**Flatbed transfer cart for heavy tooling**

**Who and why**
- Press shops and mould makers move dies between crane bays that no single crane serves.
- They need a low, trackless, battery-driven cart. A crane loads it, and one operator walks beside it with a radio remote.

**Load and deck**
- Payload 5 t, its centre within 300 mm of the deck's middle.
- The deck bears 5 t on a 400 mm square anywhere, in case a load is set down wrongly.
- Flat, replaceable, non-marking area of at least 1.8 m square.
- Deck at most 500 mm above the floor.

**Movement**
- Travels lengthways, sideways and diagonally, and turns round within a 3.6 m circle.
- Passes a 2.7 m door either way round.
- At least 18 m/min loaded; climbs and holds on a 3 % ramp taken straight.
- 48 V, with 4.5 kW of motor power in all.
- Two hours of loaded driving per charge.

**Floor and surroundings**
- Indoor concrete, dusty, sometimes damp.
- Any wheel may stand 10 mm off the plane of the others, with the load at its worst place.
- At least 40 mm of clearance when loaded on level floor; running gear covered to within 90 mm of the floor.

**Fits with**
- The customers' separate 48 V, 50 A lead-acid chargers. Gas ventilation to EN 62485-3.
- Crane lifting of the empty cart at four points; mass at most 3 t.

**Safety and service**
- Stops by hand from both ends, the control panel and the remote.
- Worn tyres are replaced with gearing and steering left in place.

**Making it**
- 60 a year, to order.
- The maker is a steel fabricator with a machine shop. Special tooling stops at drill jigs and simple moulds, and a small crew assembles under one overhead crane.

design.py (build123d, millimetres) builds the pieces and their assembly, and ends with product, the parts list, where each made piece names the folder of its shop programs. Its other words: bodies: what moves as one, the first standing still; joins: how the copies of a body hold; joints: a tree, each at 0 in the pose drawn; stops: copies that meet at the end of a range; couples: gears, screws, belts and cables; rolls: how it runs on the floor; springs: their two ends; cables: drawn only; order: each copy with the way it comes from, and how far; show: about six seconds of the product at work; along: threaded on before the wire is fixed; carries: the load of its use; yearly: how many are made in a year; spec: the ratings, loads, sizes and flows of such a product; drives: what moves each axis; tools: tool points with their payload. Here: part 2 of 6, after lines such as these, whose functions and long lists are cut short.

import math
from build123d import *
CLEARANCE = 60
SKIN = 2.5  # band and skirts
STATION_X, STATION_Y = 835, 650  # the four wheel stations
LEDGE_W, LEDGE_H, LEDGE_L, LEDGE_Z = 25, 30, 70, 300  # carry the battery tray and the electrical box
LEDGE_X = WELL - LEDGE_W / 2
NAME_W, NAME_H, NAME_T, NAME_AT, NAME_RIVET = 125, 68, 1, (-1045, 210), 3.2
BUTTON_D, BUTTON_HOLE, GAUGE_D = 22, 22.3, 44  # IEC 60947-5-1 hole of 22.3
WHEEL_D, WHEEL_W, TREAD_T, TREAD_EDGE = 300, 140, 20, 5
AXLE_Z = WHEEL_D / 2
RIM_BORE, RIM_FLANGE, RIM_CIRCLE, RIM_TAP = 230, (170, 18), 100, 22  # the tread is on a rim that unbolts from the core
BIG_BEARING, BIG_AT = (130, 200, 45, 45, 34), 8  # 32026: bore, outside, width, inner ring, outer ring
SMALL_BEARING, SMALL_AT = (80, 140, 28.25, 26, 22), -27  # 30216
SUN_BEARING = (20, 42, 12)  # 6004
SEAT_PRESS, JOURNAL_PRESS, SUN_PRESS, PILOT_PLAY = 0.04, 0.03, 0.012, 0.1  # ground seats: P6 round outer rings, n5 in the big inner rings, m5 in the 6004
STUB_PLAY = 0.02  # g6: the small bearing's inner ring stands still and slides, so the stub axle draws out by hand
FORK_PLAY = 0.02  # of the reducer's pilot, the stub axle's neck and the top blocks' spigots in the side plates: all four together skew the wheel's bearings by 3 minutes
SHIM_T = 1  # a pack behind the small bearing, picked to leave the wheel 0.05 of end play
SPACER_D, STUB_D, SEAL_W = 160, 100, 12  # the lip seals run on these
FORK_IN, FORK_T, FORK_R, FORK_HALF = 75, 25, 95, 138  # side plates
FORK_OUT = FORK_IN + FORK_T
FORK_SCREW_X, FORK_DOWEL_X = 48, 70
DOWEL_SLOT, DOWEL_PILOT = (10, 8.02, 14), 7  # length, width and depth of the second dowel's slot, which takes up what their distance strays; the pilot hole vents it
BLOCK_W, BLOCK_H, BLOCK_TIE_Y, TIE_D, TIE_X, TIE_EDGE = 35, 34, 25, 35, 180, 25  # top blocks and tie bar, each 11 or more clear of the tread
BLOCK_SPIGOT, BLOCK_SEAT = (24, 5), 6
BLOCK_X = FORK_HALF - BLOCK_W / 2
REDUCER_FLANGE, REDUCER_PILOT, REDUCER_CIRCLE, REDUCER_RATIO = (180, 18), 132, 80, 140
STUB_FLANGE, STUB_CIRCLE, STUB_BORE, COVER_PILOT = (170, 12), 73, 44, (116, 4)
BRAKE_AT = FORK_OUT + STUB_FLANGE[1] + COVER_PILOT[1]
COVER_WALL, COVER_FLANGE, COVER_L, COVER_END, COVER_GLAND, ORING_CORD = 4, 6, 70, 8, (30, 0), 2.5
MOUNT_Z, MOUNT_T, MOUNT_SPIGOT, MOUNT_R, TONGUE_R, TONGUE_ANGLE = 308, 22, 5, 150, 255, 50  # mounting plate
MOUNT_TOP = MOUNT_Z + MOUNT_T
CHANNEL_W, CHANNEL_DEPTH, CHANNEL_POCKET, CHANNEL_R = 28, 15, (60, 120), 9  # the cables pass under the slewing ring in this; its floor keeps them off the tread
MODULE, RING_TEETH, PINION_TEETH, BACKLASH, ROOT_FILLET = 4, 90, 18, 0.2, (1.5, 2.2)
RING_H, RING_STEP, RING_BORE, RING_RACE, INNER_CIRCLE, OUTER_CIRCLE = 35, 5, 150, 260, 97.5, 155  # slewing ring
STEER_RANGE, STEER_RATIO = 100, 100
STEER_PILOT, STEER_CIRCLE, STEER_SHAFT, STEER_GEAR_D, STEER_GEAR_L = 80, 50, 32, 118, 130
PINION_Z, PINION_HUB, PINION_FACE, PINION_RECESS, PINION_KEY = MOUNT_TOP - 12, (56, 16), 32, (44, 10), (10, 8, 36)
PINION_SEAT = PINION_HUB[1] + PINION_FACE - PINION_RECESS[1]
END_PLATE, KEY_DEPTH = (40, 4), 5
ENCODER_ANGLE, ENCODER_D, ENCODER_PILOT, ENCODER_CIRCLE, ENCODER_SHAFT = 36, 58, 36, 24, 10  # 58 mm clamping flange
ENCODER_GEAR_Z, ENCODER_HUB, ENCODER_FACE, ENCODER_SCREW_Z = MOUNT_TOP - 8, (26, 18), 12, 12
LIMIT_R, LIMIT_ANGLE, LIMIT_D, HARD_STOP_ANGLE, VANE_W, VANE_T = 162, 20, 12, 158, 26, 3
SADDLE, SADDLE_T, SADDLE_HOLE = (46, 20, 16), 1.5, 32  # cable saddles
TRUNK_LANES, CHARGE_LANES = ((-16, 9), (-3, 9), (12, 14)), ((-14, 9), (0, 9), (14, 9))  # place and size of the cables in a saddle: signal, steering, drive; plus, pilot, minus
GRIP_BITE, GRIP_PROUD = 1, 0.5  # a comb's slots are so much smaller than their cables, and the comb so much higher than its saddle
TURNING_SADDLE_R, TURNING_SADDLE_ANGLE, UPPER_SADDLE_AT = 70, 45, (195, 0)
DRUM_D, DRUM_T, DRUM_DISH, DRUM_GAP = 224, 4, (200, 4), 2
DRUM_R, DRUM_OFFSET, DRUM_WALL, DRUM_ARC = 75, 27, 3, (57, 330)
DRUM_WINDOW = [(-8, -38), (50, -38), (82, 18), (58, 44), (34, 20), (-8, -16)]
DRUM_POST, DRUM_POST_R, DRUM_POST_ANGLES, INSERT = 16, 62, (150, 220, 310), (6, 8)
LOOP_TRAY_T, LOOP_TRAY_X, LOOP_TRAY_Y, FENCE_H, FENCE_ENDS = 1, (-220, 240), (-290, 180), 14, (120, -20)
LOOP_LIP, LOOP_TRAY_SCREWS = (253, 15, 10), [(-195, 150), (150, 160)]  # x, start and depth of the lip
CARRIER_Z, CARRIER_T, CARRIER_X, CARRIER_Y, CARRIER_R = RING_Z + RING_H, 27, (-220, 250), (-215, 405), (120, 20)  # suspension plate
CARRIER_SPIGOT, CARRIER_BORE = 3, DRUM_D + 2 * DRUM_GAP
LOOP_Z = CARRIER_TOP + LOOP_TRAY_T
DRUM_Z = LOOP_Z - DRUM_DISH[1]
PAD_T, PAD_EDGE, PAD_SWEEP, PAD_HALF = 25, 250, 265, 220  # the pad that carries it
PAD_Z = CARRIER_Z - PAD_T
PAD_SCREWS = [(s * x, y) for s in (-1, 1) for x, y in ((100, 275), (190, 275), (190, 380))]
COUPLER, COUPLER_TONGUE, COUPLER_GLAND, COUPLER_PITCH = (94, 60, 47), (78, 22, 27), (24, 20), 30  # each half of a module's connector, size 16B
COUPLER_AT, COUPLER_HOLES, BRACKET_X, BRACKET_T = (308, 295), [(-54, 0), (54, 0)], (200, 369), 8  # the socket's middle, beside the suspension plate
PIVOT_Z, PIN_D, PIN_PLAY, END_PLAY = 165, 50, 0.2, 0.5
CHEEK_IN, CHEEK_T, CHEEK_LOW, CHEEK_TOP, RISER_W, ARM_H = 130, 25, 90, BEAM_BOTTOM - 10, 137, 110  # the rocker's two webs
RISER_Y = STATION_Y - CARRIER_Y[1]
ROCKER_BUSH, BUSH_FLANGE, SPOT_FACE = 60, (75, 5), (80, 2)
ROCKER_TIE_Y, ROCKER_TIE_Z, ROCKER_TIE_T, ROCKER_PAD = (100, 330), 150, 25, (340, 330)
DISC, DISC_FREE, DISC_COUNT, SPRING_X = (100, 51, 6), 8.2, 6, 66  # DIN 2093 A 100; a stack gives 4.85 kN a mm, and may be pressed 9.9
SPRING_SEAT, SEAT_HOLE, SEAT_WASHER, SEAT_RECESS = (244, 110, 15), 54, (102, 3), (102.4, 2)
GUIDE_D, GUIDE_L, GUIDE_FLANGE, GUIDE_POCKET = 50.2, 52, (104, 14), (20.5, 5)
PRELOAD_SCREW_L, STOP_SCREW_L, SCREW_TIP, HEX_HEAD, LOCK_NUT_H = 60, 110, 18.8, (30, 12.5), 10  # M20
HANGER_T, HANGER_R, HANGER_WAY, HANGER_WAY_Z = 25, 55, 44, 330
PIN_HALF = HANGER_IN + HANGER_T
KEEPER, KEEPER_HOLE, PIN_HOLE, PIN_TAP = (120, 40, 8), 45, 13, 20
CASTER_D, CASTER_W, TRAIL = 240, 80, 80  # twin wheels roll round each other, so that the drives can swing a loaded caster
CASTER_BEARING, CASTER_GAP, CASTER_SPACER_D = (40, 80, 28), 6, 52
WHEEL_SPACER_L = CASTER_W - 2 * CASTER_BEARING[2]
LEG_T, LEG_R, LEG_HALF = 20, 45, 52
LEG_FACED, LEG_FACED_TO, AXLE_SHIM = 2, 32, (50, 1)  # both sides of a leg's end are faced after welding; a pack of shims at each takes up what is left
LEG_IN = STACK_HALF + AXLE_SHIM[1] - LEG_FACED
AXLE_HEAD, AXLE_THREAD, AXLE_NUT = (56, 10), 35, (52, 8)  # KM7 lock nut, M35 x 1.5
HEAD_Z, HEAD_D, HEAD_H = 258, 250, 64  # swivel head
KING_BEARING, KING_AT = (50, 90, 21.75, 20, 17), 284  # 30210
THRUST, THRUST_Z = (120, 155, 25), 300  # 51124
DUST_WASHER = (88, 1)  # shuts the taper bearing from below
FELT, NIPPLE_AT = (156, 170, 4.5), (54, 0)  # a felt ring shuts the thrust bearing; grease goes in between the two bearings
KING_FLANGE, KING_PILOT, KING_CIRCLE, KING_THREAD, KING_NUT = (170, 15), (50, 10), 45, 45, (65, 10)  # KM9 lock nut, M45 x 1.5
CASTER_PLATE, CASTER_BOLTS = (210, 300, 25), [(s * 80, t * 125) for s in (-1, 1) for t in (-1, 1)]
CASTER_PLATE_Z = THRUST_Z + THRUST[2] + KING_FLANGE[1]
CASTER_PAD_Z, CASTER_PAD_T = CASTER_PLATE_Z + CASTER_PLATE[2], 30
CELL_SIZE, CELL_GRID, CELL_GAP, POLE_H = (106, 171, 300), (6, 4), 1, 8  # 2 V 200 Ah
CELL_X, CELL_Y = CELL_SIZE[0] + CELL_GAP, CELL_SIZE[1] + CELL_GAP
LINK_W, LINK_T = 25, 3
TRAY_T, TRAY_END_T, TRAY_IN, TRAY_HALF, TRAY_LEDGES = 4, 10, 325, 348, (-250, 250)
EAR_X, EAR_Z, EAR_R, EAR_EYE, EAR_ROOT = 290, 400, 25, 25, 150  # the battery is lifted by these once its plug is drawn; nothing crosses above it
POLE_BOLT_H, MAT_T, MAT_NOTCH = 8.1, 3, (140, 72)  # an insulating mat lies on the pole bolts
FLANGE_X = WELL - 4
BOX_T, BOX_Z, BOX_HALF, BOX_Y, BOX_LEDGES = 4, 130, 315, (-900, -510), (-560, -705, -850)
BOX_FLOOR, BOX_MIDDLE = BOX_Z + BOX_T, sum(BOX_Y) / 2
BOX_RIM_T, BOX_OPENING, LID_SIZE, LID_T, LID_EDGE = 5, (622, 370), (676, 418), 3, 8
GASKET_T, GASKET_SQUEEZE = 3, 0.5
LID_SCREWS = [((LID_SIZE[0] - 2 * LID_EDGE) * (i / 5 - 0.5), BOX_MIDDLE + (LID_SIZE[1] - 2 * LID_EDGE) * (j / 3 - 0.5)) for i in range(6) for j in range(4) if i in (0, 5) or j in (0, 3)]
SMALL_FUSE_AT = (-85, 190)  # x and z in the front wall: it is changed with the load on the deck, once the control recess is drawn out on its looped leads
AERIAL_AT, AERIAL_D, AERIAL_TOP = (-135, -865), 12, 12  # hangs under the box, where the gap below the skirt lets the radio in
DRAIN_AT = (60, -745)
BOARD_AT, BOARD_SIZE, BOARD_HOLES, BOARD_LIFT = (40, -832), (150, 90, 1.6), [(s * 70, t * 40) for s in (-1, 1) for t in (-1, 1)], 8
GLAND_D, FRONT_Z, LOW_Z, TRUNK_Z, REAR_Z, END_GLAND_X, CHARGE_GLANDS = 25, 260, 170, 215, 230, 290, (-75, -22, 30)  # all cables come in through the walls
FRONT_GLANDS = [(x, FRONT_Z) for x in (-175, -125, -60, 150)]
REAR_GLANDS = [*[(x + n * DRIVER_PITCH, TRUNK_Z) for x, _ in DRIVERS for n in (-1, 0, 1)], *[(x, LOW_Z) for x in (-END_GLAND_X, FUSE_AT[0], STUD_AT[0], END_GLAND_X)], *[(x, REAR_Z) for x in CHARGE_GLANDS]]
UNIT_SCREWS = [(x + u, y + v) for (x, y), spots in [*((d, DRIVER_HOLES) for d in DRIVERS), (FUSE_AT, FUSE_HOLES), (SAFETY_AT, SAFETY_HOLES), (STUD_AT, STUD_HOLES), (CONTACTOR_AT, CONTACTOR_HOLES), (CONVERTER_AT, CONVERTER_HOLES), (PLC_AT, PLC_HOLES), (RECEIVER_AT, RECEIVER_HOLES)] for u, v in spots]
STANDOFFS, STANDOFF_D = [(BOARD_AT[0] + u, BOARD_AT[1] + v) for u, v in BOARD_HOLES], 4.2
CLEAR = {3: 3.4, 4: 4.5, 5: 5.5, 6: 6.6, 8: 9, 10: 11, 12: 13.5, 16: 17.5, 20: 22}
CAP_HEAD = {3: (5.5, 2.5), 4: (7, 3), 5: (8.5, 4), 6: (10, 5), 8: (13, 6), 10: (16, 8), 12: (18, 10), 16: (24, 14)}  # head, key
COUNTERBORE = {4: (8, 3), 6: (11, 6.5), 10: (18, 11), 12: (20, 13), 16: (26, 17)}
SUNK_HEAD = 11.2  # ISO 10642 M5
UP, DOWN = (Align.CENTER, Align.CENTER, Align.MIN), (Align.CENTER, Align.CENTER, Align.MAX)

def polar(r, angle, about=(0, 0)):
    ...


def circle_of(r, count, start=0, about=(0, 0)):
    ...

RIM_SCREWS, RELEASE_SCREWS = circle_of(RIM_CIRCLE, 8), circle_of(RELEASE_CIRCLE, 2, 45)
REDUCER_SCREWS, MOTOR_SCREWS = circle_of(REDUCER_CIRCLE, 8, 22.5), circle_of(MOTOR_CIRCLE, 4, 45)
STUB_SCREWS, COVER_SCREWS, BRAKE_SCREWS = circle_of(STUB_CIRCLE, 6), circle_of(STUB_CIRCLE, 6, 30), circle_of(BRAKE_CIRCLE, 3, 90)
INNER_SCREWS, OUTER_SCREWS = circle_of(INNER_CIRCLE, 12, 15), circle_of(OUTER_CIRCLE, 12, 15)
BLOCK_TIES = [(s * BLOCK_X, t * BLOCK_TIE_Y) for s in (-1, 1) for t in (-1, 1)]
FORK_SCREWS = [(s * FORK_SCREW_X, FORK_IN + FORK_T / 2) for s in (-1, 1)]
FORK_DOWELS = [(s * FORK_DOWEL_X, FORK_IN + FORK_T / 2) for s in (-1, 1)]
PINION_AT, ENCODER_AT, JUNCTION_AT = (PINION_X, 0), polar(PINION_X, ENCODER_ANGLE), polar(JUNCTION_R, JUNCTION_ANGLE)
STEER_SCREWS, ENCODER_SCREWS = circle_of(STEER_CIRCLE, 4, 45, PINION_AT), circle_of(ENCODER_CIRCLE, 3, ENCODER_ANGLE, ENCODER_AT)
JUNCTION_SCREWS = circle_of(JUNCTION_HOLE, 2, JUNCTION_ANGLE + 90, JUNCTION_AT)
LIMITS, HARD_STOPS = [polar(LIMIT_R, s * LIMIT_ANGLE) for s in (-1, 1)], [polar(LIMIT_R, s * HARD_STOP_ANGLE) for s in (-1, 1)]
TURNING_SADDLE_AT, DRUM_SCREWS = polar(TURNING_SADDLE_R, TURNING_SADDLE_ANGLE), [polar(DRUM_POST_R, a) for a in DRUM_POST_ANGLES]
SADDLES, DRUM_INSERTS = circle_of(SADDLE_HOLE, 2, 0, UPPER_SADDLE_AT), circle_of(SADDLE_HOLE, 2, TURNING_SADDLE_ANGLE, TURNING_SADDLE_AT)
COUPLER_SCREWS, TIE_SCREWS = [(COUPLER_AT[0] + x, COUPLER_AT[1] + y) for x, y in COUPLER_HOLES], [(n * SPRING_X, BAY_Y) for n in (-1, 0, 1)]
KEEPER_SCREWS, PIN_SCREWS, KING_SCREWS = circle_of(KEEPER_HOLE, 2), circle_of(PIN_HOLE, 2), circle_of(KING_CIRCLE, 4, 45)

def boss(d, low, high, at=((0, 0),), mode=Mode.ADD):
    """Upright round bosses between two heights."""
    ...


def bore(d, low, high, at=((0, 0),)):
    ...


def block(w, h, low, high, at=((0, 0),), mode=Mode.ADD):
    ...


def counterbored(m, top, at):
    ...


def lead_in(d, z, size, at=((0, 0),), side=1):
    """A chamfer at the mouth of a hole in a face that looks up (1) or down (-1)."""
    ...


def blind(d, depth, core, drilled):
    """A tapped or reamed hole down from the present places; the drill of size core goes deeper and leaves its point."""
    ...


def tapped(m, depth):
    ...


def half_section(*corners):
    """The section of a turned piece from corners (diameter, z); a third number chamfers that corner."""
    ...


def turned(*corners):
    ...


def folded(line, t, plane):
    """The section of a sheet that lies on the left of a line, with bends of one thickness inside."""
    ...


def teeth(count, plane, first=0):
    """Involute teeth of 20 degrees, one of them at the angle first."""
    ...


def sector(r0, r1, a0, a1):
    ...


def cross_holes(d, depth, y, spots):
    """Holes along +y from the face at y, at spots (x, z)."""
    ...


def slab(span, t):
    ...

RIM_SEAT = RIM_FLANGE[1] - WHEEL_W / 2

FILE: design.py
def make_wheel_rim():
    half, outside = WHEEL_W / 2, WHEEL_D - 2 * TREAD_T
    with BuildPart() as rim:
        turned((RIM_FLANGE[0], -half, 1), (outside, -half), (outside, half), (RIM_BORE, half, 1), (RIM_BORE, RIM_SEAT), (RIM_FLANGE[0], RIM_SEAT))
        bore(CLEAR[10], -half, RIM_SEAT, RIM_SCREWS)
        bore(COUNTERBORE[10][0], -half, COUNTERBORE[10][1] - half, RIM_SCREWS)
    return rim.part


def tread(d, w):
    with BuildPart() as tyre:
        turned((d - 2 * TREAD_T, -w / 2), (d, -w / 2), (d, w / 2), (d - 2 * TREAD_T, w / 2))
        fillet(tyre.edges().filter_by(GeomType.CIRCLE).group_by(SortBy.RADIUS)[-1], TREAD_EDGE)
    return tyre.part


def make_drive_tread():
    return tread(WHEEL_D, WHEEL_W)


def make_bearing_spacer():
    length, inside = FORK_IN - BIG_AT - BIG_BEARING[2], BIG_BEARING[0] + 0.1
    with BuildPart() as spacer:
        turned((inside, 0, 1), (SPACER_D, 0, 1.5), (SPACER_D, length, 0.5), (inside, length, 1))
    return spacer.part


FORK_TOP = MOUNT_Z - AXLE_Z
BLOCK_SCREWS = [(s * BLOCK_X, FORK_TOP - BLOCK_H / 2) for s in (-1, 1)]
FORK_TAP, FORK_REAM = 24, 15


def side_plate(seat, screws, tail):
    """Drawn about the axle, y up, with its outer face on top; its tail reaches the tie bar at +x (1) or -x (-1)."""
    handed = lambda *points: [(tail * x, y) for x, y in points]
    ends = polar(FORK_R, -70), polar(FORK_R, 200)
    with BuildSketch() as outline:
        with BuildLine():
            Polyline(*handed(ends[0], (TIE_X + TIE_EDGE, -TIE_EDGE), (TIE_X + TIE_EDGE, TIE_EDGE), (FORK_HALF, FORK_TOP), (-FORK_HALF, FORK_TOP), (-FORK_HALF, FORK_TOP - 50), ends[1]))
            ThreePointArc(*handed(ends[1], (0, -FORK_R), ends[0]))
        make_face()
    with BuildPart() as plate:
        extrude(outline.sketch, FORK_T, dir=(0, 0, 1))
        bore(seat, 0, FORK_T)
        lead_in(seat, FORK_T, 1)
        bore(10, 0, FORK_T, screws)
        bore(CLEAR[16], 0, FORK_T, BLOCK_SCREWS + handed((TIE_X, 0)))
        bore(BLOCK_SPIGOT[0], 0, BLOCK_SEAT, BLOCK_SCREWS)  # H7, bored in one set-up with the seat
        lead_in(BLOCK_SPIGOT[0], 0, 0.5, BLOCK_SCREWS, -1)
    return plate.part


def make_motor_plate():
    with BuildPart() as plate:
        add(side_plate(REDUCER_PILOT, REDUCER_SCREWS, 1))
        with Locations(*[Pos(s * FORK_SCREW_X, FORK_TOP, FORK_T / 2) * Rot(-90, 0, 0) for s in (-1, 1)]):
            tapped(12, FORK_TAP)
        with Locations(*[Pos(s * FORK_DOWEL_X, FORK_TOP, FORK_T / 2) * Rot(-90, 0, 0) for s in (-1, 1)]):
            blind(8, FORK_REAM, 7.8, FORK_REAM)
    return plate.part


def make_brake_plate():
    return side_plate(STUB_D, STUB_SCREWS, -1)


BLOCK_TAP = 28
BLOCK_HOLES, BLOCK_END = [(0, -BLOCK_TIE_Y), (0, BLOCK_TIE_Y)], FORK_IN + BLOCK_SPIGOT[1]


def make_top_block():
    """Its spigots put the seats of both side plates on one axis, and do so again after a change of tread."""
    with BuildPart() as bar:
        Box(BLOCK_W, 2 * FORK_IN, BLOCK_H)
        Cylinder((BLOCK_SPIGOT[0] - FORK_PLAY) / 2, 2 * BLOCK_END, rotation=(90, 0, 0))
        bore(12, -BLOCK_H / 2, BLOCK_H / 2, BLOCK_HOLES)
        with Locations(*[Pos(0, s * BLOCK_END, 0) * Rot(-90 * s, 0, 0) for s in (-1, 1)]):
            tapped(16, BLOCK_TAP + BLOCK_SPIGOT[1])
    return bar.part


def make_tie_bar():
    """Holds the side plates together at the axle's height, against the thrust of the wheel's bearings."""
    with BuildPart() as bar:
        turned((0, -FORK_IN), (TIE_D, -FORK_IN, 1), (TIE_D, FORK_IN, 1), (0, FORK_IN))
        with Locations(Pos(0, 0, FORK_IN), Pos(0, 0, -FORK_IN) * Rot(180, 0, 0)):
            tapped(16, BLOCK_TAP)
    return bar.part


STUB_TAP = 14


def make_stub_axle():
    """Drawn with z outward from the wheel's middle. The sun shaft's bearing floats in its bore."""
    tip, shoulder, flange = -SMALL_AT + 2, -SMALL_AT + SMALL_BEARING[2] + SHIM_T, FORK_OUT + STUB_FLANGE[1]
    journal, neck, pilot, seat = SMALL_BEARING[0] - STUB_PLAY, STUB_D - FORK_PLAY, COVER_PILOT[0] - PILOT_PLAY, BRAKE_AT - SUN_BEARING[2] - 4
    with BuildPart() as stub:
        turned((STUB_BORE, tip, 0.5), (journal, tip, 1), (journal, shoulder), (neck, shoulder, 1.5), (neck, FORK_OUT), (STUB_FLANGE[0], FORK_OUT, 0.5), (STUB_FLANGE[0], flange, 0.5),
               (pilot, flange), (pilot, BRAKE_AT, 1), (SUN_BEARING[1], BRAKE_AT, 0.5), (SUN_BEARING[1], seat), (STUB_BORE, seat - 2))
        bore(CLEAR[10], FORK_OUT, flange, STUB_SCREWS)
        bore(5, FORK_OUT, flange, COVER_SCREWS)
        with Locations(*[(x, y, BRAKE_AT) for x, y in BRAKE_SCREWS]):
            tapped(5, STUB_TAP)
    return stub.part


def make_brake_cover():
    inside, outside, groove = COVER_PILOT[0], COVER_PILOT[0] + 2 * COVER_WALL, 0.8 * ORING_CORD
    with BuildPart() as cover:
        turned((inside + 7, 0), (STUB_FLANGE[0], 0, 0.5), (STUB_FLANGE[0], COVER_FLANGE, 0.5), (outside, COVER_FLANGE), (outside, COVER_L, 3), (0, COVER_L),
               (0, COVER_L - COVER_END), (inside, COVER_L - COVER_END), (inside, groove, 0.3), (inside + 7, groove))
        bore(12, COVER_L - COVER_END, COVER_L, [COVER_GLAND, *RELEASE_SCREWS])  # M12 x 1.5; a key reaches the brake's release screws through the two plugged ones
        bore(CLEAR[5], 0, COVER_FLANGE, COVER_SCREWS)
        bore(COUNTERBORE[10][0], 0, COVER_FLANGE, STUB_SCREWS)  # it comes off over the stub axle's screws
    return cover.part


# ================================================================ steering
def make_mounting_plate():
    """Both sides are faced once the channel is cut. The spigot centres the slewing ring, and so sets the backlash of both gears."""
    with BuildPart() as plate:
        with BuildSketch() as outline:
            Circle(MOUNT_R)
            add(sector(MOUNT_R - 10, TONGUE_R, -TONGUE_ANGLE, TONGUE_ANGLE))  # its flanks meet the hard stops
            fillet(outline.vertices().filter_by(lambda v: math.hypot(v.X, v.Y) > TONGUE_R - 1), 20)
            with Locations(PINION_AT):
                Circle(STEER_CIRCLE + 16)
            with PolarLocations(FORK_OUT, 2, 90):
                Rectangle(MOUNT_R, CHANNEL_W, align=(Align.MIN, Align.CENTER), mode=Mode.SUBTRACT)  # the cables come up here, outside the side plates
        extrude(amount=MOUNT_T)
        boss(RING_BORE - PILOT_PLAY, MOUNT_T, MOUNT_T + MOUNT_SPIGOT)
        with BuildSketch(Plane.XY.offset(MOUNT_T - CHANNEL_DEPTH)):
            Rectangle(CHANNEL_W, 2 * FORK_OUT)
            RectangleRounded(*CHANNEL_POCKET, CHANNEL_R)
        extrude(amount=CHANNEL_DEPTH + MOUNT_SPIGOT, mode=Mode.SUBTRACT)
        for d, at in ((STEER_PILOT, PINION_AT), (ENCODER_PILOT, ENCODER_AT)):
            bore(d, 0, MOUNT_T, [at])
            lead_in(d, 0, 1, [at], -1)
        counterbored(12, MOUNT_T, FORK_SCREWS + BLOCK_TIES)
        counterbored(10, MOUNT_T, STEER_SCREWS)
        bore(8, 0, MOUNT_T, FORK_DOWELS[:1])  # H7: this dowel places the fork, and the one in the slot only sets its direction
        bore(DOWEL_PILOT, 0, MOUNT_T, FORK_DOWELS[1:])
        with BuildSketch():
            with Locations(FORK_DOWELS[1]):
                SlotOverall(*DOWEL_SLOT[:2])
        extrude(amount=DOWEL_SLOT[2], mode=Mode.SUBTRACT)
        bore(12, 0, MOUNT_T, INNER_SCREWS)
        counterbored(4, MOUNT_T, ENCODER_SCREWS)
        bore(LIMIT_D, 0, MOUNT_T, LIMITS)  # M12 x 1
        bore(5, 0, MOUNT_T + MOUNT_SPIGOT, JUNCTION_SCREWS + DRUM_SCREWS)
    return plate.part


KEYWAY_TO, KEYWAY_R = STEER_SHAFT / 2 + 3.3, 0.5  # DIN 6885, with round corners for the quench


def make_pinion():
    top = PINION_HUB[1] + PINION_FACE
    with BuildPart() as pinion:
        extrude(teeth(PINION_TEETH, Plane.XY.offset(PINION_HUB[1])), PINION_FACE, dir=(0, 0, 1))
        turned((0, 0), (PINION_HUB[0], 0, 1), (PINION_HUB[0], PINION_HUB[1] - 2), (PINION_HUB[0] + 4, PINION_HUB[1]), (0, PINION_HUB[1]))
        bore(STEER_SHAFT, 0, top)
        lead_in(STEER_SHAFT, 0, 0.5, side=-1)
        revolve(half_section((0, PINION_SEAT), (PINION_RECESS[0], PINION_SEAT, 1.5), (PINION_RECESS[0], top), (0, top)), Axis.Z, mode=Mode.SUBTRACT)
        with BuildSketch():
            RectangleRounded(KEYWAY_TO, PINION_KEY[0], KEYWAY_R, align=(Align.MIN, Align.CENTER))
        extrude(amount=PINION_SEAT, mode=Mode.SUBTRACT)
    return pinion.part


def make_end_plate():
    with BuildPart() as plate:
        boss(END_PLATE[0], 0, END_PLATE[1])
        bore(CLEAR[10], 0, END_PLATE[1])
    return plate.part


def make_encoder_gear():
    with BuildPart() as gear:
        extrude(teeth(PINION_TEETH, Plane.XY.offset(ENCODER_HUB[1])), ENCODER_FACE, dir=(0, 0, 1))
        turned((0, 0), (ENCODER_HUB[0], 0, 0.5), (ENCODER_HUB[0], ENCODER_HUB[1]), (0, ENCODER_HUB[1]))
        bore(ENCODER_SHAFT, 0, ENCODER_HUB[1] + ENCODER_FACE)
        lead_in(ENCODER_SHAFT, 0, 0.5, side=-1)
        cross_holes(4, ENCODER_HUB[0], 0, [(0, ENCODER_SCREW_Z)])
    return gear.part


def make_limit_vane():
    """Each end comes over a limit switch at the end of the range; the heads of its two screws are the hard stops."""
    end = LIMIT_ANGLE + STEER_RANGE
    with BuildPart() as vane:
        extrude(sector(LIMIT_R - VANE_W / 2, LIMIT_R + VANE_W / 2, end, 360 - end), VANE_T, dir=(0, 0, 1))
        bore(CLEAR[10], 0, VANE_T, HARD_STOPS)
    return vane.part


def comb(lanes):
    """A rubber comb under a saddle, whose screws squeeze it by an eighth round the cables and onto their bed."""
    wide, long, high = SADDLE
    with BuildPart() as grip:
        with BuildSketch() as outline:
            Rectangle(wide, high + GRIP_PROUD, align=(Align.CENTER, Align.MIN))
            fillet(outline.vertices().group_by(Axis.Y)[-1], SADDLE_T)
            for x, d in lanes:
                with Locations((x, 0)):
                    SlotCenterToCenter(d, d - GRIP_BITE, rotation=90, mode=Mode.SUBTRACT)
        extrude(amount=long)
    return grip.part


def make_cable_grip():
    return comb(TRUNK_LANES)


def make_charge_grip():
    return comb(CHARGE_LANES)


def make_cable_drum():
    """Drawn with z up from the floor. It turns with the wheel: the cables rise through its window to the saddle, and their loop winds round its wall."""
    under, foot = DRUM_Z - DRUM_T, MOUNT_TOP + MOUNT_SPIGOT
    with BuildPart() as drum:
        turned((0, under), (DRUM_D, under), (DRUM_D, LOOP_Z), (DRUM_D - 2 * DRUM_WALL, LOOP_Z), (DRUM_DISH[0], DRUM_Z), (0, DRUM_Z))
        with PolarLocations(DRUM_D / 2, 1, TURNING_SADDLE_ANGLE):
            block(SADDLE[0], SADDLE[1] + 2, DRUM_Z, LOOP_Z, mode=Mode.SUBTRACT)  # for the saddle's outer foot
        boss(DRUM_POST, foot, under, DRUM_SCREWS)
        boss(DRUM_POST, DRUM_Z - INSERT[1] - 4, under, DRUM_INSERTS)
        extrude(Pos(*polar(-DRUM_OFFSET, TURNING_SADDLE_ANGLE), under) * sector(DRUM_R - DRUM_WALL, DRUM_R, *DRUM_ARC), DRUM_T + SADDLE[2], dir=(0, 0, 1))
        with BuildSketch(Plane.XY.offset(under)) as window:
            Polygon(*DRUM_WINDOW, align=None)
            fillet(window.vertices(), 4)
        extrude(amount=DRUM_T, mode=Mode.SUBTRACT)
        bore(CLEAR[5], foot, DRUM_Z, DRUM_SCREWS)
        bore(INSERT[0], foot, LOOP_Z, DRUM_INSERTS)
    return drum.part


def make_loop_tray():
    """The cables' loop slides on it, inside its fence and clear of the plate's edges and counterbores. They leave over the lip that is folded down."""
    (left, right), (front, back), (lip, start, deep), t = LOOP_TRAY_X, LOOP_TRAY_Y, LOOP_LIP, LOOP_TRAY_T
    relief = 2 * t + 2
    with BuildPart() as tray:
        extrude(folded([(front, FENCE_H), (front, 0), (back, 0)], t, Plane.YZ.offset(left + relief)), right - left - 2 * relief, dir=(1, 0, 0))
        for line, end in zip(([(left, FENCE_H), (left, 0), (0, 0)], [(0, 0), (right, 0), (right, FENCE_H)]), FENCE_ENDS):
            extrude(folded(line, t, Plane.XZ.offset(-front - relief)), end - front - relief, dir=(0, 1, 0))
        extrude(folded([(0, 0), (lip, 0), (lip, -deep)], t, Plane.XZ.offset(-start)), back - start, dir=(0, 1, 0))
        bore(CARRIER_BORE, 0, t)
        bore(CLEAR[5], 0, t, SADDLES + LOOP_TRAY_SCREWS)
    return tray.part


# ================================================================ suspension
def make_suspension_plate():
    """Its underside is faced for the slewing ring and the pad in one cut, round a spigot that centres the ring."""
    with BuildPart() as plate:
        with BuildSketch() as outline:
            Polygon(*[(CARRIER_X[i], CARRIER_Y[j]) for i, j in ((0, 0), (1, 0), (1, 1), (0, 1))], align=None)
            fillet(outline.vertices().group_by(Axis.Y)[0], CARRIER_R[0])
            fillet(outline.vertices().group_by(Axis.Y)[-1], CARRIER_R[1])
        extrude(amount=CARRIER_T)
        turned((0, 0), (0, -CARRIER_SPIGOT), (RING_RACE, -CARRIER_SPIGOT, 0.5), (RING_RACE, 0))
        bore(CARRIER_BORE, -CARRIER_SPIGOT, CARRIER_T)
        counterbored(12, CARRIER_T, OUTER_SCREWS)
        counterbored(16, CARRIER_T, PAD_SCREWS)
        bore(5, 0, CARRIER_T, SADDLES + LOOP_TRAY_SCREWS)
    return plate.part


def rocker_web(side):
    """Drawn with x along the cart's y, and y up from the floor. It dips under the bay beams. Its top (1) or its underside (-1) is spot-faced for the bush after welding."""
    front, end, arm, pin = -RISER_Y - RISER_W, STATION_Y + ROCKER_PAD[1] / 2, CASTER_PAD_Z - ARM_H, [(0, PIVOT_Z)]
    low, high = (0, CHEEK_T - SPOT_FACE[1]) if side > 0 else (SPOT_FACE[1], CHEEK_T)
    with BuildPart() as web:
        with BuildSketch() as outline:
            Polygon((front, PAD_Z), (front, CHEEK_LOW + 100), (front + 80, CHEEK_LOW), (380, CHEEK_LOW), (460, arm), (end - 75, arm), (end, arm + 75), (end, CASTER_PAD_Z),
                    (RISER_Y, CASTER_PAD_Z), (RISER_Y, CHEEK_TOP), (-RISER_Y, CHEEK_TOP), (-RISER_Y, PAD_Z), align=None)
            fillet(outline.vertices().sort_by_distance((460, arm))[0], 50)  # the caster swings under the arm
            fillet(outline.vertices().filter_by_position(Axis.Y, CHEEK_TOP - 1, CHEEK_TOP + 1), 20)
        extrude(amount=CHEEK_T)
        bore(SPOT_FACE[0], *((high, CHEEK_T) if side > 0 else (0, low)), pin)
        bore(ROCKER_BUSH, 0, CHEEK_T, pin)
        lead_in(ROCKER_BUSH, high, 1, pin)
        lead_in(ROCKER_BUSH, low, 1, pin, -1)
    return web.part


def make_rocker_web():
    return rocker_web(-1)


def make_inner_rocker_web():
    return rocker_web(1)


def make_rocker_tie():
    """Drawn about the pin. It carries the screws of two springs, and the stop screw between them."""
    with BuildPart() as tie:
        slab((-CHEEK_IN, CHEEK_IN, *ROCKER_TIE_Y), ROCKER_TIE_T)
        bore(20, 0, ROCKER_TIE_T, TIE_SCREWS)
    return tie.part


def make_spring_seat():
    """Spreads two springs and a stop screw over the walls of a bay beam."""
    with BuildPart() as seat:
        Box(*SPRING_SEAT, align=UP)
        for d, deep in ((SEAT_HOLE, SPRING_SEAT[2]), SEAT_RECESS):
            bore(d, 0, deep, circle_of(SPRING_X, 2))
    return seat.part


def flat_ring(inside, outside, t):
    with BuildPart() as ring:
        boss(outside, 0, t)
        bore(inside, 0, t)
    return ring.part


def make_seat_washer():
    """Hardened: the top disc's edge works on it."""
    return flat_ring(SEAT_HOLE, *SEAT_WASHER)


def make_spring_guide():
    """Stands on the tip of its screw, which sets the preload and is run back before the rocker's pin is drawn."""
    (flange, thick), (pocket, deep) = GUIDE_FLANGE, GUIDE_POCKET
    with BuildPart() as guide:
        turned((0, deep - thick), (pocket, deep - thick, 0.6), (pocket, -thick, 0.5), (flange, -thick, 1), (flange, 0, 0.5), (GUIDE_D, 0, 0.8), (GUIDE_D, GUIDE_L, 1.5), (0, GUIDE_L))
    return guide.part


def make_rocker_drive_pad():
    """Drawn about the steering axis."""
    with BuildPart() as pad:
        slab((-PAD_HALF, PAD_HALF, PAD_EDGE, CARRIER_Y[1]), PAD_T)
        bore(2 * PAD_SWEEP, 0, PAD_T)  # the pinion swings past here
        bore(16, 0, PAD_T, PAD_SCREWS)
    return pad.part


def make_socket_bracket():
    """Drawn about the steering axis."""
    with BuildPart() as bracket:
        slab((*BRACKET_X, COUPLER_AT[1] - COUPLER[1] / 2, COUPLER_AT[1] + COUPLER[1] / 2), BRACKET_T)
        bore(5, 0, BRACKET_T, COUPLER_SCREWS)
    return bracket.part


def make_rocker_caster_pad():
    with BuildPart() as pad:
        block(*ROCKER_PAD, 0, CASTER_PAD_T)
        bore(16, 0, CASTER_PAD_T, CASTER_BOLTS)
    return pad.part


def make_rocker_pin():
    with BuildPart() as pin:
        turned((0, -PIN_HALF), (PIN_D, -PIN_HALF, 2), (PIN_D, PIN_HALF, 1), (0, PIN_HALF))
        with Locations(*[(x, y, PIN_HALF) for x, y in PIN_SCREWS]):
            tapped(8, PIN_TAP)
    return pin.part


def make_pin_keeper():
    """Keeps the pin from turning and from walking out."""
    with BuildPart() as keeper:
        with BuildSketch():
            SlotOverall(*KEEPER[:2])
        extrude(amount=KEEPER[2])
        bore(CLEAR[10], 0, KEEPER[2], KEEPER_SCREWS)
        bore(CLEAR[8], 0, KEEPER[2], PIN_SCREWS)
    return keeper.part


# ================================================================ casters
def make_caster_plate():
    with BuildPart() as plate:
        with BuildSketch():
            RectangleRounded(*CASTER_PLATE[:2], 20)
        extrude(amount=CASTER_PLATE[2])
        bore(KING_PILOT[0], 0, CASTER_PLATE[2])
        bore(CLEAR[16], 0, CASTER_PLATE[2], CASTER_BOLTS)
        counterbored(12, CASTER_PLATE[2], KING_SCREWS)
    return plate.part


KING_NUT_Z = KING_AT - KING_BEARING[2] - DUST_WASHER[1] - KING_NUT[1]
KING_COLLAR_Z = THRUST_Z + THRUST[2] - 9
NIPPLE_TAP = 8


def make_king_pin():
    """Drawn with z up from the floor."""
    seat, pilot, journal = THRUST_Z + THRUST[2], KING_PILOT[0] - PILOT_PLAY, KING_BEARING[0] + JOURNAL_PRESS
    step = KING_NUT_Z + KING_NUT[1] + 4
    with BuildPart() as pin:
        turned((0, KING_NUT_Z - 3), (KING_THREAD, KING_NUT_Z - 3, 1.5), (KING_THREAD, step - 3), (KING_THREAD - 2.4, step - 3), (KING_THREAD - 2.4, step), (journal, step, 1), (journal, KING_COLLAR_Z),
               (THRUST[0] + JOURNAL_PRESS, KING_COLLAR_Z, 1), (THRUST[0] + JOURNAL_PRESS, seat), (KING_FLANGE[0], seat, 0.5), (KING_FLANGE[0], CASTER_PLATE_Z, 0.5),
               (pilot, CASTER_PLATE_Z), (pilot, CASTER_PLATE_Z + KING_PILOT[1], 1), (0, CASTER_PLATE_Z + KING_PILOT[1]))
        bore(12, KING_COLLAR_Z, CASTER_PLATE_Z, KING_SCREWS)
    return pin.part


def make_swivel_head():
    """Drawn with z up from the floor. Its rim stands round the thrust bearing and keeps the dirt out."""
    top, washer, seat = HEAD_Z + HEAD_H, THRUST[1] + 0.2, KING_BEARING[1] - SEAT_PRESS
    with BuildPart() as head:
        turned((seat, HEAD_Z, 1), (HEAD_D, HEAD_Z, 1), (HEAD_D, THRUST_Z), (KING_FLANGE[0] + 10, top), (washer + 3, top, 1), (washer + 3, THRUST_Z + 8), (washer, THRUST_Z + 6.5), (washer, THRUST_Z),
               (KING_BEARING[1] - 10, THRUST_Z), (KING_BEARING[1] - 10, KING_AT), (seat, KING_AT))
        bore(7, HEAD_Z, THRUST_Z, [NIPPLE_AT])
        bore(8, HEAD_Z, HEAD_Z + NIPPLE_TAP, [NIPPLE_AT])  # M8 x 1
    return head.part


def make_dust_washer():
    with BuildPart() as washer:
        boss(DUST_WASHER[0], 0, DUST_WASHER[1])
        bore(KING_THREAD + 0.4, 0, DUST_WASHER[1])
    return washer.part

def make_fork_leg():
    """Drawn about the axle, y up."""
    top = HEAD_Z - CASTER_D / 2
    with BuildPart() as leg:
        with BuildSketch():
            Circle(LEG_R)
            Polygon(polar(LEG_R, -40), (TRAIL + LEG_HALF, top - 30), (TRAIL + LEG_HALF, top), (TRAIL - LEG_HALF, top), polar(LEG_R, 155), align=None)
        extrude(amount=LEG_T)
        for z in (0, LEG_T - LEG_FACED):
            block(4 * LEG_R, 2 * LEG_R, z, z + LEG_FACED, [(0, LEG_FACED_TO - LEG_R)], Mode.SUBTRACT)
        bore(CASTER_BEARING[0] + 0.1, 0, LEG_T)
    return leg.part


def make_caster_core():
    half, outside, seat, shoulder = CASTER_W / 2, CASTER_D - 2 * TREAD_T, CASTER_BEARING[1] - SEAT_PRESS, CASTER_BEARING[1] - 10
    floor = half - CASTER_BEARING[2]
    with BuildPart() as core:
        turned((outside, -half), (outside, half), (seat, half, 1), (seat, floor), (shoulder, floor), (shoulder, -floor), (seat, -floor), (seat, -half, 1))
    return core.part


def make_caster_tread():
    return tread(CASTER_D, CASTER_W)


def axle_ring(length):
    inside = CASTER_BEARING[0] + 0.2
    with BuildPart() as spacer:
        turned((inside, 0, 0.5), (CASTER_SPACER_D, 0, 0.5), (CASTER_SPACER_D, length, 0.5), (inside, length, 0.5))
    return spacer.part


def make_axle_spacer():
    return axle_ring(CASTER_GAP)


def make_wheel_spacer():
    return axle_ring(WHEEL_SPACER_L)


AXLE_GRIP, AXLE_FLATS = LEG_IN + LEG_T - LEG_FACED, 50


def make_caster_axle():
    shank, end, step = CASTER_BEARING[0] - 0.02, AXLE_GRIP + AXLE_NUT[1] + 4, AXLE_GRIP - 4
    with BuildPart() as axle:
        turned((0, -AXLE_GRIP - AXLE_HEAD[1]), (AXLE_HEAD[0], -AXLE_GRIP - AXLE_HEAD[1], 1), (AXLE_HEAD[0], -AXLE_GRIP, 0.5), (shank, -AXLE_GRIP), (shank, step, 1),
               (AXLE_THREAD - 2.4, step), (AXLE_THREAD - 2.4, step + 3), (AXLE_THREAD, step + 3), (AXLE_THREAD, end, 1.5), (0, end))
        block(AXLE_HEAD[0], 10, -AXLE_GRIP - AXLE_HEAD[1], -AXLE_GRIP, [(0, s * (AXLE_FLATS / 2 + 5)) for s in (-1, 1)], Mode.SUBTRACT)  # spanner flats
    return axle.part


# ================================================================ battery tray and electrical box, drawn with z up from the floor
def trough(right, t, span):
    """Folded from the right half of its line."""
    line = [(-x, z) for x, z in reversed(right)] + right
    extrude(folded(line, t, Plane.XZ.offset(-span[0])), span[1] - span[0], dir=(0, 1, 0))


def trough_end(half, floor, bend, t):
    with BuildPart() as end:
        with BuildSketch() as outline:
            Polygon((-half, floor), (half, floor), (half, LEDGE_Z), (-half, LEDGE_Z), align=None)
            fillet(outline.vertices().group_by(Axis.Y)[0], bend + 1)
        extrude(amount=t)
    return end.part


TRAY_Y = (-TRAY_HALF - TRAY_END_T - 2, TRAY_HALF + TRAY_END_T + 2)
TRAY_BOLTS = [(s * LEDGE_X, y) for y in TRAY_LEDGES for s in (-1, 1)]
BOX_BOLTS = [(s * LEDGE_X, y) for y in BOX_LEDGES for s in (-1, 1)]


def make_battery_tray():
    with BuildPart() as tray:
        trough([(TRAY_IN + TRAY_T, CLEARANCE), (TRAY_IN + TRAY_T, LEDGE_Z), (FLANGE_X, LEDGE_Z)], TRAY_T, TRAY_Y)
        bore(CLEAR[8], LEDGE_Z, LEDGE_Z + TRAY_T, TRAY_BOLTS)
    return tray.part


def make_tray_end():
    """Hanging on two legs of a sling at 45 degrees, and hoisted at 1.25 g, the battery pulls an ear inward with 1.9 kN: 75 MPa at its root."""
    ears = [(-EAR_X, EAR_Z), (EAR_X, EAR_Z)]
    with BuildPart() as end:
        add(trough_end(TRAY_IN, CLEARANCE + TRAY_T, TRAY_T, TRAY_END_T))
        with BuildSketch():
            with BuildLine():
                flanks = polar(EAR_R, 6, ears[1]), polar(EAR_R, 140, ears[1])
                Polyline(flanks[1], (TRAY_IN - EAR_ROOT, LEDGE_Z), (TRAY_IN, LEDGE_Z), flanks[0])
                ThreePointArc(flanks[0], (EAR_X, EAR_Z + EAR_R), flanks[1])
            make_face()
            mirror(about=Plane.YZ)
        extrude(amount=TRAY_END_T, dir=(0, 0, 1))
        bore(EAR_EYE, 0, TRAY_END_T, ears)
    return end.part


def make_pole_mat():
    """The two end poles stand in its notches, under their boots."""
    wide, long = CELL_GRID[0] * CELL_X - CELL_GAP, CELL_GRID[1] * CELL_Y - CELL_GAP
    with BuildPart() as mat:
        with BuildSketch():
            Rectangle(wide, long)
            with Locations((-wide / 2, -long / 2), (wide / 2, -long / 2)):
                RectangleRounded(2 * MAT_NOTCH[0], 2 * MAT_NOTCH[1], 10, mode=Mode.SUBTRACT)
        extrude(amount=MAT_T)
    return mat.part


def make_cell_link():
    with BuildPart() as link:
        with BuildSketch():
            SlotCenterToCenter(CELL_X, LINK_W)
        extrude(amount=LINK_T)
        bore(CLEAR[8], 0, LINK_T, circle_of(CELL_X / 2, 2))
    return link.part


def make_electrical_box():
    """Its ends and its rim are welded on all round."""
    with BuildPart() as box:
        trough([(BOX_HALF + BOX_T, BOX_Z), (BOX_HALF + BOX_T, LEDGE_Z)], BOX_T, BOX_Y)
        bore(4, BOX_Z, BOX_FLOOR, UNIT_SCREWS)
        bore(STANDOFF_D, BOX_Z, BOX_FLOOR, STANDOFFS)
        bore(AERIAL_D + 0.4, BOX_Z, BOX_FLOOR, [AERIAL_AT])
        bore(12, BOX_Z, BOX_FLOOR, [DRAIN_AT])  # M12 x 1.5
    return box.part


def make_box_front():
    with BuildPart() as end:
        add(trough_end(BOX_HALF, BOX_FLOOR, BOX_T, BOX_T))
        bore(GLAND_D + 0.3, 0, BOX_T, FRONT_GLANDS)
        bore(BUTTON_HOLE, 0, BOX_T, [SMALL_FUSE_AT])
    return end.part


def make_box_rear():
    with BuildPart() as end:
        add(trough_end(BOX_HALF, BOX_FLOOR, BOX_T, BOX_T))
        bore(GLAND_D + 0.3, 0, BOX_T, REAR_GLANDS)
    return end.part


def box_top(wide, opening=None):
    with BuildSketch() as outline:
        with Locations((0, BOX_MIDDLE)):
            RectangleRounded(wide, LID_SIZE[1], LID_EDGE)
            if opening:
                RectangleRounded(*opening, LID_EDGE, mode=Mode.SUBTRACT)
    return outline.sketch


def make_box_rim():
    """The box hangs by it on the ledges; the lid's screws stand outside the walls."""
    with BuildPart() as rim:
        extrude(box_top(2 * FLANGE_X, BOX_OPENING), BOX_RIM_T)
        bore(CLEAR[8], 0, BOX_RIM_T, BOX_BOLTS)
        bore(5, 0, BOX_RIM_T, LID_SCREWS)
    return rim.part


def make_lid_gasket():
    with BuildPart() as gasket:
        extrude(box_top(LID_SIZE[0], BOX_OPENING), GASKET_T)
        bore(CLEAR[5], 0, GASKET_T, LID_SCREWS)
    return gasket.part


def make_box_lid():
    with BuildPart() as lid:
        extrude(box_top(LID_SIZE[0]), LID_T)
        bore(CLEAR[5], 0, LID_T, LID_SCREWS)
    return lid.part


def make_relay_board():
    with BuildPart() as board:
        Box(*BOARD_SIZE, align=UP)
        bore(3.2, 0, BOARD_SIZE[2], BOARD_HOLES)
    return board.part


# ================================================================ bought: fasteners
def socket(key, top, depth):
    extrude(hexagon(key, top), -depth, mode=Mode.SUBTRACT)


def hexagon(flats, z):
    return Plane.XY.offset(z) * Face(Wire.make_polygon(circle_of(flats / math.sqrt(3), 6)))


def cap_screw(m, length):
    head, key = CAP_HEAD[m]
    with BuildPart() as screw:
        turned((0, -length), (m, -length, min(0.6, 0.12 * m)), (m, 0), (head, 0), (head, m, 0.09 * m), (0, m))
        socket(key, m, 0.55 * m)
    return screw.part


def button_screw(m, length):
    head, high, key = {5: (9.5, 2.75, 3), 6: (10.5, 3.3, 4), 10: (17.5, 5.5, 6)}[m]
    with BuildPart() as screw:
        turned((0, -length), (m, -length, 0.6), (m, 0), (head, 0), (head, 0.15 * high), (0.9 * head, 0.45 * high), (0.7 * head, 0.8 * high), (0.5 * head, high), (0, high))
        socket(key, high, 0.6 * high)
    return screw.part


def hex_screw(length):
    with BuildPart() as screw:
        turned((0, -length), (20, -length, (20 - SCREW_TIP) / 2), (20, 0), (0, 0))
        extrude(hexagon(HEX_HEAD[0], 0), HEX_HEAD[1])
    return screw.part


def make_insert():
    with BuildPart() as insert:
        boss(INSERT[0], -INSERT[1], 0)
        bore(5, -INSERT[1], 0)
    return insert.part


def disc_stack(fitted):
    """Discs in series, pressed from SPRING_FREE to their fitted length; both end discs bear with their outer edge."""
    outside, inside, t, high = DISC[0] / 2, DISC[1] / 2, DISC[2], fitted / DISC_COUNT
    disc = [(outside - 1, 0), (outside, 0), (outside, t), (inside + 1, high), (inside, high), (inside, high - t)]
    with BuildPart() as stack:
        with BuildSketch(Plane.XZ):
            for k in range(0, DISC_COUNT, 2):
                Polygon(*[(r, k * high + z) for r, z in disc], align=None)
                Polygon(*[(r, (k + 2) * high - z) for r, z in reversed(disc)], align=None)
        revolve(axis=Axis.Z)
    return stack.part


def sunk_screw(length):
    with BuildPart() as screw:
        turned((0, -length), (5, -length, 0.6), (5, (5 - SUNK_HEAD) / 2), (SUNK_HEAD, 0), (0, 0))
        socket(3, 0, 2)
    return screw.part


def make_pole_bolt():
    with BuildPart() as bolt:
        turned((0, -16), (8, -16, 0.6), (8, 0), (18, 0), (18, 1.2), (12, 2.6), (0, 2.6))
        extrude(hexagon(13, 0), POLE_BOLT_H)
    return bolt.part


def set_screw(m, length):
    with BuildPart() as screw:
        turned((0, -length), (m, -length, 0.5), (m, 0), (0, 0))
        socket(m / 2, 0, 2.5)
    return screw.part


def dowel(d, length):
    with BuildPart() as pin:
        turned((0, 0), (d, 0, d / 10), (d, length, d / 10), (0, length))
    return pin.part


def thin_nut(m, flats, high):
    with BuildPart() as nut:
        extrude(hexagon(flats, 0), high)
        bore(m, 0, high)
    return nut.part


def slotted_nut(m, outside, high):
    with BuildPart() as nut:
        turned((m, 0), (outside, 0, 1), (outside, high, 1), (m, high))
        with PolarLocations(outside / 2, 4):
            Box(outside / 13, outside / 10, high, align=UP, mode=Mode.SUBTRACT)
    return nut.part


def key_shape(w, length, plane):
    with BuildSketch(plane) as outline:
        SlotOverall(length, w, rotation=90)
    return outline.sketch


def parallel_key(w, h, length):
    """Lies along z, with its underside on x = 0."""
    with BuildPart() as key:
        extrude(key_shape(w, length, Plane.YZ), h)
    return key.part


def make_pinion_key():
    w, h, length = PINION_KEY
    with BuildPart() as key:
        Box(h, w, length, align=(Align.MIN, Align.CENTER, Align.CENTER))
    return key.part


def make_grease_nipple():
    with BuildPart() as nipple:
        turned((2.5, -5.5), (8, -5.5, 0.6), (8, 0), (6, 0), (6, 3), (4.9, 4.4), (4.9, 5.8), (6.5, 6.8), (6.5, 7.9), (3.2, 10.5), (0, 10.5), (0, 3), (2.5, 3))
        extrude(hexagon(9, 0), 3)
    return nipple.part


def make_blanking_plug():
    with BuildPart() as plug:
        turned((0, -7), (12, -7, 0.5), (12, 0), (16, 0), (16, 3, 0.5), (0, 3))
        socket(6, 3, 4)
    return plug.part


BLIND_RIVET_STEEL_D = 3.2  # body diameter
BLIND_RIVET_STEEL_GRIP = NAME_T + SKIN  # stack that it is drawn set in
BLIND_RIVET_STEEL_HEAD = 6.7  # head diameter
BLIND_RIVET_STEEL_RIM = 0.45  # thickness of the head's rim, over the sheet
BLIND_RIVET_STEEL_CROWN = 1.3
BLIND_RIVET_STEEL_SINK = 0.0  # depth of the 120 degree countersink, 0 for a dome head
BLIND_RIVET_STEEL_BULB = 4.6  # diameter of the set blind end
BLIND_RIVET_STEEL_MANDREL = 2.0  # mandrel diameter


def make_blind_rivet_steel_body():
    bore, back = BLIND_RIVET_STEEL_MANDREL / 2, -BLIND_RIVET_STEEL_GRIP
    with BuildPart() as body:
        with BuildSketch(Plane.XZ):
            with BuildLine():
                Polyline((BLIND_RIVET_STEEL_HEAD / 2, BLIND_RIVET_STEEL_RIM), (BLIND_RIVET_STEEL_HEAD / 2, 0), (BLIND_RIVET_STEEL_D / 2, -BLIND_RIVET_STEEL_SINK), (BLIND_RIVET_STEEL_D / 2, back))
                Spline((BLIND_RIVET_STEEL_D / 2, back), (BLIND_RIVET_STEEL_BULB / 2, back - 0.4 * BLIND_RIVET_STEEL_D), (0.54 * BLIND_RIVET_STEEL_D, back - BLIND_RIVET_STEEL_D), tangents=((1, 0), (-0.2, -1)))  # swollen by the mandrel
                Polyline((0.54 * BLIND_RIVET_STEEL_D, back - BLIND_RIVET_STEEL_D), (bore, back - BLIND_RIVET_STEEL_D), (bore, BLIND_RIVET_STEEL_CROWN))
                ThreePointArc((bore, BLIND_RIVET_STEEL_CROWN), (0.32 * BLIND_RIVET_STEEL_HEAD, BLIND_RIVET_STEEL_RIM + 0.72 * (BLIND_RIVET_STEEL_CROWN - BLIND_RIVET_STEEL_RIM)), (BLIND_RIVET_STEEL_HEAD / 2, BLIND_RIVET_STEEL_RIM))
            make_face()
        revolve(axis=Axis.Z)
    return body.part


def make_blind_rivet_steel_mandrel():
    top, tail = 0.3 * BLIND_RIVET_STEEL_CROWN, -BLIND_RIVET_STEEL_GRIP - BLIND_RIVET_STEEL_D
    with BuildPart() as mandrel:
        with Locations((0, 0, (top + tail) / 2)):
            Cylinder(BLIND_RIVET_STEEL_MANDREL / 2, top - tail)  # broken off inside the head
        with Locations((0, 0, tail - 0.2 * BLIND_RIVET_STEEL_D)):
            Cylinder(0.46 * BLIND_RIVET_STEEL_D, 0.4 * BLIND_RIVET_STEEL_D)
        fillet(mandrel.edges().group_by(Axis.Z)[0], 0.25 * BLIND_RIVET_STEEL_D)
    return mandrel.part


def make_standoff():
    with BuildPart() as standoff:
        boss(STANDOFF_D, 0, BOX_T + BOARD_LIFT)
        bore(3, 0, BOX_T + BOARD_LIFT)
    return standoff.part


EXTERNAL_CIRCLIP_T = 1.2  # ring thickness
EXTERNAL_CIRCLIP_LUG = 3.9  # height of the lugs, across the ring
EXTERNAL_CIRCLIP_B = 2.5  # ring's width opposite the gap
EXTERNAL_CIRCLIP_HOLE = 2  # plier holes
EXTERNAL_CIRCLIP_WIDE = 4  # width of a lug, along the ring
EXTERNAL_CIRCLIP_GROOVE = 18  # groove diameter
EXTERNAL_CIRCLIP_GAP = 3.6  # gap between the lugs, fitted


def make_external_circlip_ring():
    inner = EXTERNAL_CIRCLIP_GROOVE / 2  # it sits on the groove's floor
    across = EXTERNAL_CIRCLIP_GAP / 2 + EXTERNAL_CIRCLIP_WIDE / 2  # from the middle to a plier hole
    with BuildPart() as ring:
        with BuildSketch() as flat:
            with Locations((0, 0.2 * EXTERNAL_CIRCLIP_B)):
                Circle(inner + 0.8 * EXTERNAL_CIRCLIP_B)  # off centre: the ring thins towards its lugs
            with Locations((-across, -0.6 * inner), (across, -0.6 * inner)):
                Rectangle(EXTERNAL_CIRCLIP_WIDE, inner + EXTERNAL_CIRCLIP_LUG, align=(Align.CENTER, Align.MAX))
            Circle(inner + EXTERNAL_CIRCLIP_LUG, mode=Mode.INTERSECT)
            Circle(inner, mode=Mode.SUBTRACT)
            Rectangle(EXTERNAL_CIRCLIP_GAP, inner + 2 * EXTERNAL_CIRCLIP_LUG, align=(Align.CENTER, Align.MAX), mode=Mode.SUBTRACT)
            fillet(flat.vertices(), 0.15 * EXTERNAL_CIRCLIP_B)
            down = math.sqrt((inner + EXTERNAL_CIRCLIP_LUG - EXTERNAL_CIRCLIP_HOLE) ** 2 - across**2)
            with Locations((-across, -down), (across, -down)):
                Circle(EXTERNAL_CIRCLIP_HOLE / 2, mode=Mode.SUBTRACT)  # for the pliers
        extrude(amount=EXTERNAL_CIRCLIP_T)
    return ring.part


def make_cable_saddle():
    wide, long, high = SADDLE
    right = [(wide / 2, high), (wide / 2, 0), (SADDLE_HOLE + 7, 0)]
    with BuildPart() as saddle:
        extrude(folded([(-y, z) for y, z in reversed(right)] + right, SADDLE_T, Plane.YZ), long / 2, both=True)
        bore(CLEAR[5], 0, SADDLE_T, circle_of(SADDLE_HOLE, 2, 90))
    return saddle.part


P_CLIP_D = 12  # diameter of the cable, pipe or hose that it holds
P_CLIP_W = 15  # width of the steel band
P_CLIP_T = 1  # thickness of the band
P_CLIP_LINER = 1.8  # thickness of the rubber under the band
P_CLIP_BEND = 1.5  # inner radius of the upper leg's bend
P_CLIP_HOLE = 6.4  # screw hole
P_CLIP_HX = 15.0  # from the bundle's axis to the screw
P_CLIP_END = 22.5  # from the bundle's axis to the legs' end
P_CLIP_RUN = 6.25  # straight rubber on the lower leg
P_CLIP_ARC = 288  # how far the rubber goes round the loop
P_CLIP_WIDE = 17.4  # width over the rubber


def make_p_clip_band():
    r, b = P_CLIP_D / 2 + P_CLIP_LINER + P_CLIP_T / 2, P_CLIP_BEND + P_CLIP_T / 2  # to the middle of the band: the loop, the upper leg's bend
    zl, zu = r + P_CLIP_T / 2, 1.5 * P_CLIP_T + 0.2
    fall = math.asin((zl - zu - b) / (r + b))
    xb = (r + b) * math.cos(fall)
    deg = math.degrees(fall)
    with BuildPart() as band:
        with BuildLine(Plane.XZ) as path:
            Line((P_CLIP_END, P_CLIP_T / 2), (0, P_CLIP_T / 2))
            CenterArc((0, zl), r, -90, -270 - deg)
            CenterArc((xb, zu + b), b, 180 - deg, 90 + deg)
            Line((xb, zu), (P_CLIP_END, zu))
        with BuildSketch(Plane(origin=(P_CLIP_END, 0, P_CLIP_T / 2), x_dir=(0, 1, 0), z_dir=(-1, 0, 0))):
            Rectangle(P_CLIP_W, P_CLIP_T)
        sweep(path=path.line)
        with Locations((P_CLIP_HX, 0)):
            Cylinder(P_CLIP_HOLE / 2, 10, mode=Mode.SUBTRACT)
        fillet(band.edges().filter_by(Axis.Z).group_by(Axis.X)[-1], 0.4 * P_CLIP_W)  # the legs' rounded ends
    return band.part


def make_p_clip_liner():
    r = P_CLIP_D / 2 + P_CLIP_LINER  # the band's inside
    zl = r + P_CLIP_T
    with BuildPart() as liner:
        with BuildSketch(Plane.YZ) as channel:  # a channel that grips the band's edges
            with Locations((0, (P_CLIP_T + P_CLIP_LINER - 0.8) / 2)):
                Rectangle(P_CLIP_WIDE, P_CLIP_T + P_CLIP_LINER + 0.8)
            with Locations((0, P_CLIP_T / 2)):
                Rectangle(P_CLIP_W + 0.1, P_CLIP_T + 0.1, mode=Mode.SUBTRACT)
            with Locations((0, -0.5)):
                Rectangle(P_CLIP_W - 4, 1.2, mode=Mode.SUBTRACT)
        extrude(amount=P_CLIP_RUN)
        revolve(channel.sketch, axis=Axis((0, 0, zl), (0, 1, 0)), revolution_arc=P_CLIP_ARC)
        split(bisect_by=Plane.XY)  # the screw presses the lips flat on the face below
    return liner.part


def make_sleeve_bush():
    with BuildPart() as bush:
        turned((HANGER_WAY - 4, -12), (HANGER_WAY, -12, 0.8), (HANGER_WAY, 0), (HANGER_WAY + 6, 0), (HANGER_WAY + 6, 1.5, 0.5), (HANGER_WAY - 4, 1.5, 1.5))
    return bush.part


def make_o_ring():
    with BuildPart() as ring:
        Torus((COVER_PILOT[0] + ORING_CORD) / 2, ORING_CORD / 2)
    return ring.part


def gland(m, flats, high, thread, way):
    with BuildPart() as body:
        turned((way, -thread), (m, -thread, 0.5), (m, 0), (0.95 * flats, 0), (0.95 * flats, 0.8 * high), (0.7 * flats, high), (way, high))
        for z, tall in ((0, 0.22 * high), (0.4 * high, 0.35 * high)):
            extrude(hexagon(flats, z), tall)
        bore(way, -thread, high)
    return body.part


# ================================================================ bought: bearings and seals
def taper_cone(size):
    """Roller, lean of its axis, half its taper, distance from the apex and height of the apex."""
    inside, outside, width, inner, _ = size
    roller, lean = 0.235 * (outside - inside), math.radians(14.2)
    reach = (inside + outside) / 4 / math.sin(lean)
    return roller, lean, math.atan(roller / 2 / reach), reach, width - 0.53 * inner - reach * math.cos(lean)


def taper_outer(size):
    _, lean, half, _, apex = taper_cone(size)
    race = lambda z: 2 * ((z - apex) * math.tan(lean + half) + 0.04)
    with BuildPart() as ring:
        turned((race(0), 0), (size[1], 0, 1.5), (size[1], size[4]), (race(size[4]), size[4]))
    return ring.part


def taper_inner(size):
    inside, outside, width, inner, _ = size
    roller, lean, half, reach, apex = taper_cone(size)
    race = lambda z: 2 * ((z - apex) * math.tan(lean - half) + 0.3)
    low, high, long = width - 0.87 * inner, width - 0.19 * inner, 0.6 * inner
    count = int(math.pi * (inside + outside) / 2 / (1.2 * roller))
    with BuildPart() as ring:
        turned((inside, width - inner), (race(low) + 0.24 * roller, width - inner), (race(low) + 0.24 * roller, low), (race(low), low), (race(high), high), (race(high) + 0.7 * roller, high), (race(high) + 0.7 * roller, width), (inside, width, 1.5))
        with Locations(*[Rot(0, 0, 360 * (k + 0.5) / count) * Pos(0, 0, apex) * Rot(0, math.degrees(lean), 0) * Pos(0, 0, reach - 0.03 * inner) for k in range(count)]):
            Cone((reach - 0.03 * inner - long / 2) * math.tan(half), (reach - 0.03 * inner + long / 2) * math.tan(half), long)
    return ring.part
